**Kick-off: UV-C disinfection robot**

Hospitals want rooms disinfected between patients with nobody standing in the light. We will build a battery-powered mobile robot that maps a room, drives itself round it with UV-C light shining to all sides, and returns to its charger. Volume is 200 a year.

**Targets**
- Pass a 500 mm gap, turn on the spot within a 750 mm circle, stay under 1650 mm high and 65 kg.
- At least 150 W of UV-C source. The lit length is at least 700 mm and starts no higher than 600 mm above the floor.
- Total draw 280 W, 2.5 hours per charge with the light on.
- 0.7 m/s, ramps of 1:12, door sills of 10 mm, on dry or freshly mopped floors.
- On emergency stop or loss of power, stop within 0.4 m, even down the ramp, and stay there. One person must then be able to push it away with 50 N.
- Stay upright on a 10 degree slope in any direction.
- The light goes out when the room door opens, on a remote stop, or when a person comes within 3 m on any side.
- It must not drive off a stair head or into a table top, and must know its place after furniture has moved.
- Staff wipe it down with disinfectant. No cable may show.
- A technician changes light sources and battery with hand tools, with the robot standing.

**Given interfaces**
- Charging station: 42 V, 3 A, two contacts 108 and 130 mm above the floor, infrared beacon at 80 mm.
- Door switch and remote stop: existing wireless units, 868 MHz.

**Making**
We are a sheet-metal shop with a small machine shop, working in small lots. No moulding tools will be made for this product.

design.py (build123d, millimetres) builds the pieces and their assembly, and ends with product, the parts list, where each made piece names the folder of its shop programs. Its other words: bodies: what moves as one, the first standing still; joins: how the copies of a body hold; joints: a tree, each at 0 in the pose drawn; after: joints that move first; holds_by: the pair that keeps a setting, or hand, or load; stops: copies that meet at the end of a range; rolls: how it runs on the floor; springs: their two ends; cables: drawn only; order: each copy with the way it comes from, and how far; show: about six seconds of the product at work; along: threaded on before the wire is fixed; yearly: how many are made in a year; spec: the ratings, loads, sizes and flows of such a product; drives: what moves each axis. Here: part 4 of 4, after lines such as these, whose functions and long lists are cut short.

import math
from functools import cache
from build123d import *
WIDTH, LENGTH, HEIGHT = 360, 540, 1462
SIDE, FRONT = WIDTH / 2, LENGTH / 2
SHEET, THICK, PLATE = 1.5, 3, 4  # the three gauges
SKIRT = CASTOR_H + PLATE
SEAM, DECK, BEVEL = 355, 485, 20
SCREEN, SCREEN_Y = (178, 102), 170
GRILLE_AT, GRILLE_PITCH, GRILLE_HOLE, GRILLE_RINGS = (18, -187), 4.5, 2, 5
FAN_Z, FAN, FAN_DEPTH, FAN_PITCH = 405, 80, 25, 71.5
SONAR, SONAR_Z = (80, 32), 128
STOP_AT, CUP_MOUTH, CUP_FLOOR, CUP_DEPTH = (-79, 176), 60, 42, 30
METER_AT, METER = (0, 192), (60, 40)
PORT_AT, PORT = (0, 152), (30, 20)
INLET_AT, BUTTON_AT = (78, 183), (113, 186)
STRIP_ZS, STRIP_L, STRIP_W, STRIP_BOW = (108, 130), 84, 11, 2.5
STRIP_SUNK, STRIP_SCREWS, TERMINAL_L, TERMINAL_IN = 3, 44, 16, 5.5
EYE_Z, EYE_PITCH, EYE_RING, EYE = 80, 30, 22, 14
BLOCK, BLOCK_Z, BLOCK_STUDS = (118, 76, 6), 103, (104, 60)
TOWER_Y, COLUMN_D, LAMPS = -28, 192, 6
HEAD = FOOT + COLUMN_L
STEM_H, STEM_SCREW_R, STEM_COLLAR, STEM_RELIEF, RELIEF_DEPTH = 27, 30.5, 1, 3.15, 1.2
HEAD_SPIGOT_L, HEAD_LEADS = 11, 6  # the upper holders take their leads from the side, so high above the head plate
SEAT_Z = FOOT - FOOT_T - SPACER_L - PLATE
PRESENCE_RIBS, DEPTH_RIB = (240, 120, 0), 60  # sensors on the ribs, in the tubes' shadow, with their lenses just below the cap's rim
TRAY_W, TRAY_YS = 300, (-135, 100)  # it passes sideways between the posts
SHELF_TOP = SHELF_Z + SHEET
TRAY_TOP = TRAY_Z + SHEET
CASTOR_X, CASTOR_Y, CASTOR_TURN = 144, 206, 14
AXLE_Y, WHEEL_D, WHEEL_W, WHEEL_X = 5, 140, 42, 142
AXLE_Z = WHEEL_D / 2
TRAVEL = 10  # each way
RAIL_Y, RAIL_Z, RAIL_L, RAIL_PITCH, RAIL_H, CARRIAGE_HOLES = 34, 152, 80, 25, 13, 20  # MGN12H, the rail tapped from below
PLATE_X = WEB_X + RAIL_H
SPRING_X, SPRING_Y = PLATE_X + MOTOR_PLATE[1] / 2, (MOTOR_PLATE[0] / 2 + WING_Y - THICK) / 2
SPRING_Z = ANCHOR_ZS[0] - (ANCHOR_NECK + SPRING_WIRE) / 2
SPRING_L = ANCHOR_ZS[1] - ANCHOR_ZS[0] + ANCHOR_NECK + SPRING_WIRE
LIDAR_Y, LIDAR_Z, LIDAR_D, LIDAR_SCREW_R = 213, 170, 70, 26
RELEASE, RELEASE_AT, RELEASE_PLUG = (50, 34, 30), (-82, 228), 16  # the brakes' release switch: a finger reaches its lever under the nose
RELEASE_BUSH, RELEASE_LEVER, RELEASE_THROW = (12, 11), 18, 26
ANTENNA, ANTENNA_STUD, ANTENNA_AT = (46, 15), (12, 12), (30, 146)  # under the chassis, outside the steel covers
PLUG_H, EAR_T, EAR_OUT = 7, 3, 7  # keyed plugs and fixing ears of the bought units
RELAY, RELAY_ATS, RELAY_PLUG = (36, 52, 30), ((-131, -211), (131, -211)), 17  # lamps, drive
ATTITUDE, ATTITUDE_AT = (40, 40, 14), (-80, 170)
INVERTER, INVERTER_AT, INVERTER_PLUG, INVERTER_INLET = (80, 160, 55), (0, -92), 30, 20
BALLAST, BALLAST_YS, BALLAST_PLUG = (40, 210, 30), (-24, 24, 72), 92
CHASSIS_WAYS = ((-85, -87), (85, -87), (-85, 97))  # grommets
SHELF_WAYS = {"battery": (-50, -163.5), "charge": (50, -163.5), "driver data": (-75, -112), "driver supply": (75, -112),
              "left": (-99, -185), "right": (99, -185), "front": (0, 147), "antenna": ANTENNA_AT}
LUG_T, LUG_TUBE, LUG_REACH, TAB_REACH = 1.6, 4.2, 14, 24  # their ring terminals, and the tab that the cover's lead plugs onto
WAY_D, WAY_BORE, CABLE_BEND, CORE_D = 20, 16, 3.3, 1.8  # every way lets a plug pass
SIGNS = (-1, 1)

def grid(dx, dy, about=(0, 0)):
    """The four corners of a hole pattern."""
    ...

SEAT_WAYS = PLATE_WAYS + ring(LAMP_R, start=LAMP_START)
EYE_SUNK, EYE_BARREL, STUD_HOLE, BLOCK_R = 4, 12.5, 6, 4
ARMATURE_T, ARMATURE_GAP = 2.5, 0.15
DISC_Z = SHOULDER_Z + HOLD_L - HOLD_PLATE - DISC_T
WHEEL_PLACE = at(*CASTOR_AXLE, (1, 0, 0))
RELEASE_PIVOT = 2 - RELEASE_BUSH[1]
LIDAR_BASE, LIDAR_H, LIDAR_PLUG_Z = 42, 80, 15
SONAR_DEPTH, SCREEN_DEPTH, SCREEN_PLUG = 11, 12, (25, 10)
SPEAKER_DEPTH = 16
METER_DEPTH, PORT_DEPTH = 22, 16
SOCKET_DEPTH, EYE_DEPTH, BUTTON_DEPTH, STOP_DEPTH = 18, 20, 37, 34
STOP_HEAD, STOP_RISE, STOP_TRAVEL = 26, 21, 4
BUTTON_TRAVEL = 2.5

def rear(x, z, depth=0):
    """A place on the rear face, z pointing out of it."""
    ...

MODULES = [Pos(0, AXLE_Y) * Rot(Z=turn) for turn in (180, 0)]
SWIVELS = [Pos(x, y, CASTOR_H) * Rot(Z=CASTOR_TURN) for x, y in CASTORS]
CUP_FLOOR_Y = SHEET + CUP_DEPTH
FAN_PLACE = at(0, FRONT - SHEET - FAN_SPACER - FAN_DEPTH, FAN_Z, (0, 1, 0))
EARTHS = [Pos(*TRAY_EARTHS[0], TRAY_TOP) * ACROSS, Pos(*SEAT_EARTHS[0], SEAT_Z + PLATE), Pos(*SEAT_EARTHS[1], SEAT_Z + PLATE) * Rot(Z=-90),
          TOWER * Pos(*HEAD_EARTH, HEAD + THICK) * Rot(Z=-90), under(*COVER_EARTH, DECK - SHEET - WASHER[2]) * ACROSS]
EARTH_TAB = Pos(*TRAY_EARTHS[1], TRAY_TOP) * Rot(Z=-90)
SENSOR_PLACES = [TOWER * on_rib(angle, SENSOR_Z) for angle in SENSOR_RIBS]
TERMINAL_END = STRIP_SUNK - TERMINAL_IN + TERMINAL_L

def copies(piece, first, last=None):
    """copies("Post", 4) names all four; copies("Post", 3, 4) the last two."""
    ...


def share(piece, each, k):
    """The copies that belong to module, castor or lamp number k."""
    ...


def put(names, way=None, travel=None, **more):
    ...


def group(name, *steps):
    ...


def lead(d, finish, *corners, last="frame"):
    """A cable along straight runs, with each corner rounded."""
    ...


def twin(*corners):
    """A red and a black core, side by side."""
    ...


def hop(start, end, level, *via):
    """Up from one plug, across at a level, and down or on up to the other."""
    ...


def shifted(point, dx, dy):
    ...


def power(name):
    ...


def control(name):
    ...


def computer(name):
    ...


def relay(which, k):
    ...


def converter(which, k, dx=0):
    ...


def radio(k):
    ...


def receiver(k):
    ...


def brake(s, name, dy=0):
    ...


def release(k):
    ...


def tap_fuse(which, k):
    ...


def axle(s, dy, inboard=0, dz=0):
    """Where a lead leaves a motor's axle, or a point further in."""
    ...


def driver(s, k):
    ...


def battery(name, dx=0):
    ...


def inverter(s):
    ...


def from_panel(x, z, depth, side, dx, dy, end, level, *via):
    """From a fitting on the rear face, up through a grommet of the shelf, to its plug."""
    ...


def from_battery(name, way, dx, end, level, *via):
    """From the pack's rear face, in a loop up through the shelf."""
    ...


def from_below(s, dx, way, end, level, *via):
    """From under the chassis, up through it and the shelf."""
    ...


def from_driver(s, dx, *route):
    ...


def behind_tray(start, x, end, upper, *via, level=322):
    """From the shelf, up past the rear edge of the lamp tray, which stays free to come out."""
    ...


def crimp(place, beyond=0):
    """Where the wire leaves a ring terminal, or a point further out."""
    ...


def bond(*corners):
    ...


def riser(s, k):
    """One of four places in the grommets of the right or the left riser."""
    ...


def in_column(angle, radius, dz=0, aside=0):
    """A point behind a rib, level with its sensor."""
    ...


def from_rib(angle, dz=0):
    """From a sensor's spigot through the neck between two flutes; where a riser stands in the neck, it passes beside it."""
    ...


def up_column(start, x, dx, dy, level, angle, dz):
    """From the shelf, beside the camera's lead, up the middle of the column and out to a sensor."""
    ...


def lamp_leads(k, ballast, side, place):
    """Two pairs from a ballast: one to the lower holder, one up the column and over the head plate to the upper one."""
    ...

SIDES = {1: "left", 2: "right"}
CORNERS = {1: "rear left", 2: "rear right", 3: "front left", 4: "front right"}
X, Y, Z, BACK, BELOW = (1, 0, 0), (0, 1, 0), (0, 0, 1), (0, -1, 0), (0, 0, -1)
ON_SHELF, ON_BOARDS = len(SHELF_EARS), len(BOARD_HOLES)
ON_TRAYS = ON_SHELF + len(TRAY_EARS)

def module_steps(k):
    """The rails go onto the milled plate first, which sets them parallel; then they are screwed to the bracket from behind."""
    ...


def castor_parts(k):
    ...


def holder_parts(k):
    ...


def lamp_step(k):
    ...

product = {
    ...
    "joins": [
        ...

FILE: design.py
        *[[nut, "Shelf-1" if k < ON_SHELF else "Lamp tray-1", "press"] for k, nut in enumerate(copies("Tray nut", ON_TRAYS))],
        *[[standoff, "Shelf-1", "press"] for standoff in copies("Board standoff", ON_BOARDS)],
        *[[grommet, "Shelf-1", "snap"] for grommet in copies("Grommet", len(SHELF_WAYS))],
        *[[grommet, "Chassis-1", "snap"] for grommet in copies("Chassis grommet", len(CHASSIS_WAYS))],
        *[[grommet, "Tower seat-1", "snap"] for grommet in copies("Seat grommet", len(SEAT_WAYS))],
        *[[grommet, "Lamp plate-1", "snap"] for grommet in copies("Riser grommet", 3)],
        *[[cap, "Upper cover-1", "snap"] for cap in copies("Hole plug", 6)],
        ["Battery meter-1", "Rear panel-1", "snap"], ["Service port-1", "Rear panel-1", "snap"],
        *[[end, f"UV lamp-{k}", "glue"] for k in range(1, LAMPS + 1) for end in share("Tube end", 2, k)],  # basing cement
        # a tube's pins turn a quarter and click into the vees of two leaf contacts, with no screw
        *[[end, contact, "clamp"] for k in range(1, LAMPS + 1) for i, end in enumerate(share("Tube end", 2, k)) for contact in share("Holder contact", 2, k + i * LAMPS)],
        *[[f"Castor tread-{k}", f"Castor hub-{k}", "glue"] for k in CORNERS],  # the castor's maker casts the tread onto the hub
        ["Power button ring-1", "Power button body-1", "glue"],  # it comes set into the bought button
        *[[pad, sheet, "glue"] for pad, sheet in zip(copies("Battery pad", 10), ["Battery tray-1"] * 8 + ["Battery strap-1"] * 2)],  # self-adhesive, as are the gaskets
        ["Deck gasket-1", "Foot plate-1", "glue"], ["Screen gasket-1", "Screen-1", "glue"],
        ["Loudspeaker-1", "Upper cover-1", "glue"], ["Camera window-1", "Boss-1", "glue"],
    ],
    "joints": [
        *[joint for k, side in SIDES.items() for joint in (
            {"name": f"{side} suspension", "type": "slide", "on": "frame", "moves": f"{side} carrier", "at": [SIGNS[k - 1] * PLATE_X, AXLE_Y, RAIL_Z], "axis": Z,
             "range": [-TRAVEL, TRAVEL], "holds_by": "load"},  # the springs hold it down and the floor holds it up
            {"name": f"{side} wheel", "type": "hinge", "on": f"{side} carrier", "moves": f"{side} wheel", "at": [SIGNS[k - 1] * WHEEL_X, AXLE_Y, AXLE_Z], "axis": [-1, 0, 0],
             "after": {f"{side} holding brake": ARMATURE_GAP}},
            {"name": f"{side} holding brake", "type": "slide", "on": f"{side} carrier", "moves": f"{side} armature", "at": [SIGNS[k - 1] * (WHEEL_X + DISC_Z), AXLE_Y, AXLE_Z],
             "axis": [-SIGNS[k - 1], 0, 0], "range": [0, ARMATURE_GAP]})],
        *[joint for corner, swivel in zip(CORNERS.values(), SWIVELS) for joint in (
            {"name": f"{corner} swivel", "type": "hinge", "on": "frame", "moves": f"{corner} fork", "at": list(swivel.position), "axis": Z},
            {"name": f"{corner} castor", "type": "hinge", "on": f"{corner} fork", "moves": f"{corner} castor",
             "at": list((swivel * WHEEL_PLACE).position), "axis": list(-(swivel * WHEEL_PLACE).z_axis.direction)})],
        {"name": "stop button", "type": "slide", "on": "frame", "moves": "stop head", "at": list(rear(*STOP_AT, CUP_FLOOR_Y).position), "axis": Y, "range": [0, STOP_TRAVEL]},
        {"name": "power button", "type": "slide", "on": "frame", "moves": "power cap", "at": list(rear(*BUTTON_AT).position), "axis": Y, "range": [0, BUTTON_TRAVEL]},
        {"name": "brake release", "type": "hinge", "on": "frame", "moves": "release lever", "at": [*RELEASE_AT, SKIRT + RELEASE_PIVOT], "axis": [-1, 0, 0], "range": [0, RELEASE_THROW]},
        {"name": "fan", "type": "hinge", "on": "frame", "moves": "fan rotor", "at": list(FAN_PLACE.position), "axis": Y},
    ],
    "stops": [{"joint": f"{side} suspension", "at": s * TRAVEL, "between": [f"Motor plate-{k}", f"Travel stop-{2 * k}"]} for k, side in SIDES.items() for s in SIGNS],
    "springs": [{"copy": f"Spring-{2 * k - 1 + i}", "from": ["frame", list((module * Pos(SPRING_X, s * SPRING_Y, SPRING_Z)).position)],
                 "to": [f"{side} carrier", list((module * Pos(SPRING_X, s * SPRING_Y, SPRING_Z + SPRING_L)).position)]}
                for (k, side), module in zip(SIDES.items(), MODULES) for i, s in enumerate(SIGNS)],
    "drives": [{"joint": f"{side} wheel", "by": [f"Motor stator-{k}", f"Motor magnets-{k}"], "rated": 4, "peak": 10, "speed": 660, "brake": True} for k, side in SIDES.items()],
    "rolls": {"along": Y, "wheels": [*[[f"{side} wheel", f"Motor tyre-{k}"] for k, side in SIDES.items()],
                                     *[[f"{corner} castor", f"Castor tread-{k}"] for k, corner in CORNERS.items()]]},
    # Rails
    #   37 V, 25 A    battery, switched by the power button through its protection board, to the power board's main fuse
    #   37 V, 15 A    drive fuse, drive relay, motor driver, then three phases through a brake unit to each hub motor (7 A peak each)
    #   5 V, 0.2 A    motor driver to each motor's Hall sensors and encoder, on a feedback lead of its own from axle to driver
    #   37 V, 10 A    lamp fuse, lamp relay, inverter
    #   220 V, 0.9 A  inverter, three ballasts, two pairs to each lamp; inverter, tray, seat, head plate and upper cover are bonded at studs
    #   37 V, 5 A     logic fuse, both converters, battery gauge and from its plug the power button's ring; behind a 2 A fuse of their own, the control board's voltage input, precharge and brake supply
    #   37 V, 1.2 A   that brake supply, on two more cores of the brake units' coil lead: 1.2 A while the holding brakes open, 0.15 A while they stay open
    #   24 V, 0.7 A   each brake unit's motor plug to its holding brake, on a lead of its own through the axle; after 0.2 s it falls to 8 V
    #   37 V, 1 A     each relay's load terminal, a tap fuse beside it, the control board: it precharges the load, and finds a welded contact
    #   42 V, 3 A     charging strips or socket, a diode each, charge fuse, the battery's own charge port: switched off, the robot charges and stays off
    #   12 V, 6 A     converter to computer (its fan, lidar, depth sensor, camera, screen, attitude sensor, loudspeaker, service port) and control board (1.5 A fuse)
    #   12 V, 1.5 A   control board to fan, interlock receiver, presence sensors, relay coils, the brake units' coils and the inverter's enable input
    #   5 V, 5 A      converter to radio; the control board makes its own 5 V for the docking and ultrasonic sensors
    # The stop button has a pair of cores for each contact: the first feeds both relay coils, the second the brake units' coils and the inverter's enable, so each hazard is cut twice.
    # The receiver's two contacts lie in the lamp relay's coil lead and in the enable: an open door, the remote stop or a lost link puts the lamps out.
    # The three presence sensors look all round, each with one contact in that coil lead and one in the enable: a person in view, or a dead sensor, puts the lamps out.
    # The depth sensor sees the floor ahead and what overhangs it up to the cap: at a stair head or a table top the computer stops the drives.
    # A brake unit without coil current lays its motor's phases on three resistors, and its fourth pole cuts the holding brake's current.
    # So when the robot is stopped, switched off or flat, springs clamp the disc of each wheel and hold it, on a ramp too.
    # The release switch opens both resistor stars, and its fifth pole breaks the drive relay's coil lead.
    # Its sixth pole lays the brake supply on both release inputs: the holding brakes open and the robot is wheeled freely, even with the stop button down, until it is switched off.
    # Each strip's lead has a ring terminal between the two nuts of a stud, so that no contact presses on plastic; it is left out
    "cables": [
        *[lead(4, finish, *from_battery("main", "battery", 2.5 * s, shifted(power("battery"), 2.5 * s, 0), 312)) for s, finish in zip(SIGNS, ("black rubber", "red rubber"))],
        lead(4, "red rubber", *from_battery("charge", "charge", 0, power("charge"), 326)),
        lead(6, "red rubber", *hop(power("lamps"), relay(0, 0), 334)),
        lead(6, "red rubber", *hop(power("drive"), relay(1, -1), 342)),
        lead(6, "red rubber", *from_driver(1, 0, "driver supply", relay(1, 0), 333, (108, -124), (158, -175))),
        lead(6, "red rubber", *hop(relay(0, -1), (RELAY_ATS[0][0], inverter(-1)[1]), inverter(-1)[2])[:-1], inverter(-1)),
        *[lead(5, "black rubber", driver(s, 2), *hop(shifted(driver(s, 2), 17 * s, 0), brake(s, "driver"), 42)) for s in SIGNS],
        *[lead(5, "black rubber", brake(s, "motor"), (*brake(s, "motor")[:2], 44), (s * 52, 36, 44), axle(s, 2.2, 25), axle(s, 2.2),
               last=f"{side} carrier") for s, side in zip(SIGNS, SIDES.values())],
        *[lead(4, "grey rubber", driver(s, 1), *hop(shifted(driver(s, 1), 15 * s, 0), axle(s, -2.5, 26), 42), axle(s, -2.5),
               last=f"{side} carrier") for s, side in zip(SIGNS, SIDES.values())],
        *[lead(3, "red rubber", *hop(shifted(brake(s, "motor"), -4.4 * s, 0), (s * 47, 37), 47)[:-1], axle(s, -0.5, 30, 3.2), axle(s, -0.5, dz=3.2),
               last=f"{side} carrier") for s, side in zip(SIGNS, SIDES.values())],
        lead(3, "grey rubber", *hop(brake(-1, "coil", -2), shifted(CHASSIS_WAYS[0], -3, 2), 58, (-44, 40), (-44, -40))[:-1], *from_below(-1, -3, "driver data", control("brakes"), 302, (-84, -80))),
        lead(3, "grey rubber", *hop(brake(-1, "coil", 2), brake(1, "coil"), 52)),
        lead(4.5, "black rubber", *hop(brake(-1, "release"), shifted(CHASSIS_WAYS[2], -2.5, -2), 53)[:-1], *hop(shifted(CHASSIS_WAYS[2], -2.5, -2), release(-1), 160)[1:]),
        lead(4.5, "black rubber", *hop(brake(1, "release"), shifted(CHASSIS_WAYS[2], 2.5, -2), 53, (36, 72), (-40, 92))[:-1], *hop(shifted(CHASSIS_WAYS[2], 2.5, -2), release(0), 160)[1:]),
        lead(3, "grey rubber", *hop(release(1), shifted(SHELF_WAYS["front"], -3, 3), 160, (-62, 172))[:-1], *hop(shifted(SHELF_WAYS["front"], -3, 3), control("release"), 298, (-40, 128), (-95, 135))[1:]),
        lead(4, "red rubber", *hop(power("12 V"), converter(0, -1), 326, (8, -120))),
        lead(4, "red rubber", *hop(power("5 V"), converter(1, -1), 321, (26, -125))),
        lead(4, "yellow rubber", *hop(converter(0, 0), computer("supply"), 330)),
        lead(4, "yellow rubber", *hop(converter(0, 1), control("supply"), 338)),
        lead(3, "yellow rubber", *hop(converter(1, 0), radio(1), 322, (100, 85))),
        lead(3, "grey rubber", *hop(power("sense"), control("sense"), 316, (17, -165), (-20, -110), (-72, -85), (-72, -35))),
        lead(3, "grey rubber", *hop(control("lamp relay"), relay(0, 1), 333, (-118, -30), (-118, -150))),
        lead(3, "grey rubber", *hop(control("drive relay"), relay(1, 1), 333, (-70, -92), (30, -140))),
        *[lead(3, "orange rubber", *hop(shifted(relay(k, plug), -4.6 * s, 0), tap_fuse(k, -1), 320)) for k, (s, plug) in enumerate(zip(SIGNS, (-1, 0)))],
        lead(CORE_D, "orange rubber", *hop(tap_fuse(0, 1), shifted(control("lamp relay"), 0, -5), 326, (-110, -150), (-112, -34))),
        lead(CORE_D, "orange rubber", *hop(tap_fuse(1, 1), shifted(control("drive relay"), 0, 4), 337, (30, -134), (-66, -88))),
        lead(3, "grey rubber", *hop(control("inverter"), (-106, TRAY_YS[0] - 9), 304, (-112, -6))[:-1],
             (-106, TRAY_YS[0] - 9, TRAY_TOP + 15), (-112, INVERTER_AT[1], TRAY_TOP + 15), shifted(inverter(1), -25, 0), inverter(1)),
        lead(4, "grey rubber", *from_driver(-1, 2, "driver data", control("driver"), 310)),
        lead(3, "grey rubber", *hop(control("serial"), computer("serial"), 312)),
        lead(4, "grey rubber", *hop(control("interlock"), receiver(-1), 320, (-85, 135))),
        lead(3, "grey rubber", *hop(computer("attitude"), (*ATTITUDE_AT, SHELF_TOP + ATTITUDE[2] + PLUG_H), 312, (-25, 140))),
        lead(4, "blue rubber", *hop(computer("radio"), radio(-1), 320, (40, 125))),
        *[lead(3, "black rubber", *hop((*shifted(ANTENNA_AT, 2 * s, 0), SKIRT + ANTENNA_STUD[1] - PLATE), end, 312)) for s, end in zip(SIGNS, (receiver(1), radio(0)))],
        *[core for s in SIGNS for core in twin(*from_panel(STOP_AT[0], STOP_AT[1] + 2.2 * s, CUP_FLOOR_Y + STOP_DEPTH, "left", 2.2 * s, -4, shifted(control("stop"), 0, 2.5 * s), 308 + 2.2 * s,
                                                           (-122, -186), (-128, -112)))],
        lead(3, "black rubber", *from_panel(*PORT_AT, PORT_DEPTH + PLUG_H, "left", 4, 3, computer("usb"), 328, (-100, -130))),
        *[lead(3, "grey rubber", (s * EYE_PITCH / 2, EYE_SUNK + EYE_DEPTH - FRONT, EYE_Z), (s * EYE_PITCH / 2, 36 - FRONT, EYE_Z), (s * EYE_PITCH / 2, 36 - FRONT, BLOCK_Z + 16 - 3 * s),
               *hop((*shifted(SHELF_WAYS["left"], 2 * s - 3, 2 + 2 * s), BLOCK_Z + 16 - 3 * s), control(name), 320 + 3 * s, (-126 + 3 * s, -100))) for s, name in zip(SIGNS, ("dock a", "dock b"))],
        *[lead(2.5, finish, *from_panel(STRIP_SCREWS / 2, z, TERMINAL_END, "right", 3 * s, 5, shifted(power("strips"), 4 * s, 0), 312 + 2 * s, (70, -196)))
          for s, z, finish in zip(SIGNS, STRIP_ZS, ("black rubber", "red rubber"))],
        *twin(*from_panel(*INLET_AT, SOCKET_DEPTH, "right", -3, -1, power("socket"), 304)),
        lead(3, "grey rubber", *from_panel(*METER_AT, METER_DEPTH + PLUG_H, "right", 2, -5, power("meter"), 320, (50, -212))),
        *twin((BUTTON_AT[0], BUTTON_DEPTH - FRONT, BUTTON_AT[1] - 2), (BUTTON_AT[0], -215, BUTTON_AT[1] - 2), (BUTTON_AT[0] - 20, -215, 172), (battery("switch")[0], -215, 172),
             shifted(battery("switch"), 0, -20), battery("switch")),
        *twin((METER_AT[0] + 4, METER_DEPTH + PLUG_H - FRONT, METER_AT[1]), (METER_AT[0] + 4, -233, METER_AT[1]),
              (BUTTON_AT[0], -224, BUTTON_AT[1] + 2), (BUTTON_AT[0], BUTTON_DEPTH - FRONT, BUTTON_AT[1] + 2)),  # it lights the power button's ring
        lead(4, "blue rubber", (0, LIDAR_Y - LIDAR_D / 2, LIDAR_Z + LIDAR_PLUG_Z), *hop((*shifted(SHELF_WAYS["front"], 3, 2), LIDAR_Z + LIDAR_PLUG_Z), computer("lidar"), 316)),
        lead(3, "grey rubber", (0, FRONT - SHEET - SONAR_DEPTH - PLUG_H, SONAR_Z), *hop((*shifted(SHELF_WAYS["front"], -3, -2), SONAR_Z), control("sonar"), 328, (-100, 140))),
        lead(4, "black rubber", *hop(computer("screen"), (SCREEN_PLUG[0], SCREEN_Y + SCREEN_PLUG[1], DECK - SHEET - SCREEN_DEPTH - PLUG_H), 332)),
        *twin(control("fan"), (*control("fan")[:2], 304), (-115, 100, 304), (-115, 150, 318), (0, 200, 318), (0, 200, FAN_Z), shifted(tuple(FAN_PLACE.position), 0, -PLUG_H)),
        *twin(*behind_tray(computer("speaker"), -12, (*GRILLE_AT, DECK - SHEET - SPEAKER_DEPTH - PLUG_H), 400)),
        lead(4, "black rubber", *behind_tray(computer("camera"), 14, (0, TOWER_Y, HEAD + THICK + STEM_H - PLUG_H), 428, (14, -50))),
        lead(4, "black rubber", *up_column(computer("depth"), 20, 4.3, 1.8, 314, DEPTH_RIB, 0)),
        lead(3, "grey rubber", *up_column(control("presence"), -5, -4.2, -1.5, 298, PRESENCE_RIBS[0], -2)),
        lead(3, "grey rubber", *from_rib(PRESENCE_RIBS[0], 2), *from_rib(PRESENCE_RIBS[1], 2)[::-1]),
        lead(3, "grey rubber", *from_rib(PRESENCE_RIBS[1], -2), in_column(DEPTH_RIB, 24, -10), *from_rib(PRESENCE_RIBS[2], -2)[::-1]),

        *[lead(4, "white rubber", *hop((INVERTER_AT[0] + (1 - k) * INVERTER_PLUG, INVERTER_AT[1], TRAY_TOP + INVERTER[2] + PLUG_H),
                                       (INVERTER_PLUG, y, TRAY_TOP + BALLAST[2] + PLUG_H), 431 + 4 * k, *via)) for k, (y, *via) in enumerate(zip(BALLAST_YS, ((32, -55), (20, -50), (-16, -10))))],
        *[cable for k, route in enumerate(((1, 1, 0), (2, 1, 1), (2, -1, 1), (1, -1, 2), (0, -1, 3), (0, 1, 3))) for cable in lamp_leads(k, *route)],
        bond(crimp(EARTHS[0]), crimp(EARTHS[0], 10), (*crimp(EARTHS[0], 10)[:2], crimp(EARTHS[1])[2]), crimp(EARTHS[1], 28), crimp(EARTHS[1])),
        bond(crimp(EARTHS[2]), crimp(EARTHS[2], 16), (-78, -4, SEAT_Z + 12), *hop((*riser(-1, 0), SEAT_Z + 12), crimp(EARTHS[3], 10), HEAD + THICK + HEAD_LEADS)[:2], crimp(EARTHS[3], 10), crimp(EARTHS[3])),
        bond(crimp(EARTH_TAB, TAB_REACH - LUG_REACH), *hop(crimp(EARTH_TAB, 20), crimp(EARTHS[4], 60), TRAY_TOP + 30), crimp(EARTHS[4])),  # long enough to lift the cover clear of the tray
    ],
    # The screws and plain nuts of castors, drive modules, tower and fan go in with medium thread locker, which is not listed as a join
    # The column's foot, the lower holders and the sensors on the ribs are bedded in silicone, which is not listed as a join
    # Castors, antenna and lidar come out from below, and so do wheels, brake units and motor driver once the guard is off.
    # Two screws free the rear panel; three plugs and two nuts with washers behind it free the battery tray, which slides out rearward with the robot standing.
    # From the empty bay a key reaches the screws of rails and stops, and a wheel's carrier comes out downward with its guides.
    # The shelf is wired before the lamp tray covers it; the fittings of rear panel and upper cover are plugged in at their own ends.
    # The upper cover's earth, screen, fan and loudspeaker are plugged in while it stands 100 above its seat; these leads have that much slack.
    # Unplugged there, it lifts off over the column once cap, tubes and sensors are off, and the lamp tray comes out sideways and lays the shelf open.
    # The keeper bar is pressed down on the battery tray's lip over a 0.2 feeler, and its nuts are tightened; the tray is put in once for this.
    # The tower is shimmed until the foot plate's rim lies 0 to 0.5 under the deck, measured from the side panels' lips.
    # With the seat screws finger-tight the upper cover is lowered onto the pilot, which centres the tower; it is lifted again, and the screws are tightened.
    "order": [
        put("Chassis-1"), put(copies("Post", 4), Z, 30), put(copies("Post cap", 4), Z, 20), put(["Rear rail-1", "Front rail-1"], Z, 200),
        put(copies("Post stud", 2), BACK, 20), put(copies("Post stud", 3, 4), Y, 20),
        put(copies("Chassis nut", 8), BELOW, 10), put(copies("Castor nut", 16), Z, 10), put(copies("Chassis grommet", len(CHASSIS_WAYS)), Z, 15),
        *[put(castor_parts(k), BELOW, 20) for k in CORNERS],
        *[put(copies("Castor bolt", 16)[i::4], path=[[0, 0, -13], [x, y, 0]]) for i, (x, y) in enumerate(grid(50, 50))],
        *module_steps(1), *module_steps(2), put(copies("Bracket screw", 8), Z, 100),
        put("Motor driver-1", BELOW, 80), put(copies("Driver screw", 4), BELOW, 40), put(copies("Brake unit", 2), BELOW, 80), put(copies("Brake screw", 4), BELOW, 40),
        put("Drive guard-1", BELOW, 110), put(copies("Guard screw", 4), BELOW, 80), put("Antenna-1", BELOW, 30), put("Antenna nut-1", Z, 20),
        put(["Release switch body-1", "Release switch lever-1"], Z, 40), put("Release switch nut-1", BELOW, 40), put("Keeper bar-1", Y, 20), put(copies("Post nut", 3, 4), Y, 20),
        group("slot", put("Slot floor-1"), put(copies("Weld stud", 5, 6), BACK, 20), put("Slot wall-1", Z, 20), put("Slot roof-1", Z, 20)),
        *[group(f"{side} panel", put(f"{side.title()} panel-1"), put(share("Cover nut", 2, k), Z, 10), put(copies("Cover nut", 3 * k + 2, 3 * k + 4), BELOW, 10)) for k, side in SIDES.items()],
        *[group(f"strip {k}", put(f"Charging strip-{k}"), put(share("Terminal stud", 2, k), Y, 20)) for k in (1, 2)],
        group("contacts", put("Contact block-1"), put("@strip 1", BACK, 30), put("@strip 2", BACK, 30),
              put(copies("Terminal nut", 4), Y, 20), put(copies("Terminal nut", 5, 8), Y, 20),
              put(copies("Dock sensor", 2), BACK, 30), put(copies("Dock sensor nut", 2), Y, 20)),
        group("rear panel", put("Rear panel-1"), put("Hatch frame-1", Y, 20), put("Stop cup-1", Y, 20), put(copies("Panel lug", 2), Y, 20), put(copies("Weld stud", 4), Y, 20),
              put(copies("Lug nut", 2), Z, 10), put("@contacts", Y, 40), put(copies("Stud nut", 4), Y, 20),
              put(["Battery meter-1", "Service port-1", "Charge socket-1"], BACK, 40), put("Socket nut-1", Y, 25),
              put(["Power button body-1", "Power button ring-1", "Power button cap-1"], BACK, 50), put("Power button nut-1", Y, 45),
              put(["Stop button body-1", "Stop button head-1"], BACK, 50), put("Stop button nut-1", Y, 20), put("Stop button contacts-1", Y, 20)),
        group("lower cover", put("@slot"), put("@left panel", (-1, 0, 0), 60), put("@right panel", X, 60), put("Ultrasonic sensor-1", BACK, 30), put(copies("Stud nut", 5, 6), BACK, 20)),
        put("@lower cover", Z, 400), *[put(share("Cover screw", 2, k), path=[[0, 0, -15], [40 * s, 0, 0]]) for k, s in zip(SIDES, SIGNS)],
        group("lidar", put("Lidar stand-1"), put("Lidar-1", Z, 20), put(copies("Lidar screw", 3), BELOW, 80)),
        put("@lidar", BELOW, 170), put(copies("Stand screw", 4), BELOW, 20),
        group("shelf", put("Shelf-1"), put(copies("Tray nut", ON_SHELF), BELOW, 10), put(copies("Board standoff", ON_BOARDS), BELOW, 15), put(copies("Grommet", len(SHELF_WAYS)), Z, 15),
              put("Power board-1", Z, 20), put("Control board-1", Z, 20), put(["Computer-1", "Computer heat sink-1", "Computer fan-1"], Z, 20), put(copies("Board screw", ON_BOARDS), Z, 30),
              put([*copies("Relay", 2), *copies("Tap fuse", 2), "Converter 12 V-1", "Converter 5 V-1", "Radio-1", "Interlock receiver-1", "Attitude sensor-1"], Z, 50), put(copies("Unit screw", ON_SHELF), Z, 40),
              put(copies("Pillar", 4), Z, 40), put(copies("Pillar screw", 4), BELOW, 20)),
        put("@shelf", Z, 200), put(copies("Shelf screw", 4), Z, 50),
        group("lamp supply", put("Lamp tray-1"), put(copies("Tray nut", ON_SHELF + 1, ON_TRAYS), BELOW, 10), put(copies("Earth stud", 2), BELOW, 15),
              put(["Inverter-1", *copies("Ballast", 3)], Z, 70), put(copies("Unit screw", ON_SHELF + 1, ON_TRAYS), Z, 60)),
        group("foot plate", put("Foot plate-1"), put("Deck gasket-1", Z, 15),
              *(put(holder_parts(k), Z, 20) for k in range(1, 7)), put(copies("Foot holder screw", 12), BELOW, 20)),
        group("head plate", put("Lamp plate-1"), put("Earth stud-5", BELOW, 15), put(copies("Riser grommet", 2), Z, 15), put("Riser grommet-3", BELOW, 15),
              *(put(holder_parts(k), BELOW, 20) for k in range(7, 13)), put(copies("Holder screw", 12), Z, 20),
              put("Camera stem-1", Z, 20), put(copies("Stem screw", 3), Z, 40), put("Camera-1", Z, 30), put(copies("Camera screw", 2), Z, 20)),
        group("seat", put("Tower seat-1"), put(copies("Earth stud", 3, 4), BELOW, 15), put(copies("Seat grommet", len(SEAT_WAYS)), Z, 15)),
        group("tower", put("Column-1"), put("@foot plate", BELOW, 30), put(copies("Tower spacer", 6), BELOW, 20), put("@seat", BELOW, 20),
              put(copies("Tower screw", 6), BELOW, 60), put("@head plate", Z, 30), put(copies("Head spacer", 6), Z, 20), put(copies("Head screw", 6), Z, 30)),
        put(copies("Seat shim", 4), Z, 10), put("@tower", Z, 40), put(copies("Seat washer", 4), Z, 10), put(copies("Seat screw", 4), Z, 30),
        put("@lamp supply", path=[[0, 0, 18], [400, 0, 0]]), put(copies("Pillar screw", 5, 8), Z, 30),
        put([*copies("Earth terminal", 4), "Earth tab-1"], Z, 15), put([*copies("Earth nut", 4), "Earth nut-6"], Z, 15),
        group("strap", put("Battery strap-1"), put(copies("Battery pad", 9, 10), BELOW, 100)),
        group("battery", put("Battery tray-1"), put(copies("Strap nut", 2), BELOW, 10), put(copies("Battery pad", 8), Z, 70), put("Battery-1", Z, 70),
              put("@strap", Z, 100), put(copies("Strap screw", 2), Z, 100)),
        put("@battery", BACK, 420), put(copies("Post washer", 2), BACK, 20), put(copies("Post nut", 2), BACK, 20),
        put("@rear panel", BACK, 90), put(copies("Cover screw", 5, 6), BELOW, 20),
        group("screen", put("Screen-1"), put("Screen gasket-1", Z, 15)),
        group("upper cover", put("Upper cover-1"), put("Inlet baffle-1", Y, 20), put(copies("Weld stud", 7, 11), BELOW, 20),
              put("Earth washer-1", BELOW, 20), put("Earth terminal-5", BELOW, 20), put("Earth nut-5", BELOW, 20),
              put("@screen", BELOW, 150), put(copies("Stud nut", 7, 10), BELOW, 20),
              put("Loudspeaker-1", BELOW, 150), put("Fan spacer-1", BELOW, 100), put(["Fan frame-1", "Fan rotor-1"], BELOW, 100), put(copies("Fan screw", 4), Y, 60), put(copies("Fan nut", 4), BACK, 20)),
        put("@upper cover", Z, 1120), put(copies("Lid screw", 6), Z, 140),
        *[put(share("Hole plug", 3, k), (s, 0, 1), 15) for k, s in zip(SIDES, SIGNS)],
        *[put(name, place.z_axis.direction, 20) for k, place in enumerate(SENSOR_PLACES, 1)
          for name in (f"Presence sensor-{k}" if k <= len(PRESENCE_RIBS) else "Depth sensor-1", f"Sensor screw-{k}")],
        *[lamp_step(k) for k in range(1, LAMPS + 1)],
        put("Cap-1", Z, 140), group("boss", put("Boss-1"), put("Camera window-1", Z, 10)), put("@boss", Z, 40),
        group("hatch", put("Hatch-1"), put("Vent baffle-1", BACK, 20)), put("@hatch", BACK, 20), put(copies("Hatch screw", 6), BACK, 20),
    ],
    "show": [
        {"move": {"power button": BUTTON_TRAVEL, **{f"{side} holding brake": ARMATURE_GAP for side in SIDES.values()},
                  **{f"{corner} swivel": -CASTOR_TURN for corner in CORNERS.values()}}, "seconds": 0.6},
        {"light": True, "seconds": 0.6},
        {"move": {"roll": 600, "fan": 1440}, "seconds": 2.2},
        {"move": {"left suspension": TRAVEL, "right suspension": TRAVEL}, "seconds": 0.4},
        {"move": {"left suspension": 0, "right suspension": 0, **{f"{corner} swivel": 180 - CASTOR_TURN for corner in CORNERS.values()}}, "seconds": 0.8},
        {"move": {"roll": 0, "fan": 2880}, "seconds": 2},
    ],
    "spec": {"size": [WIDTH, 560, HEIGHT], "grams": 52000, "volts": 37, "watts": 280, "run_hours": 2.5},
}
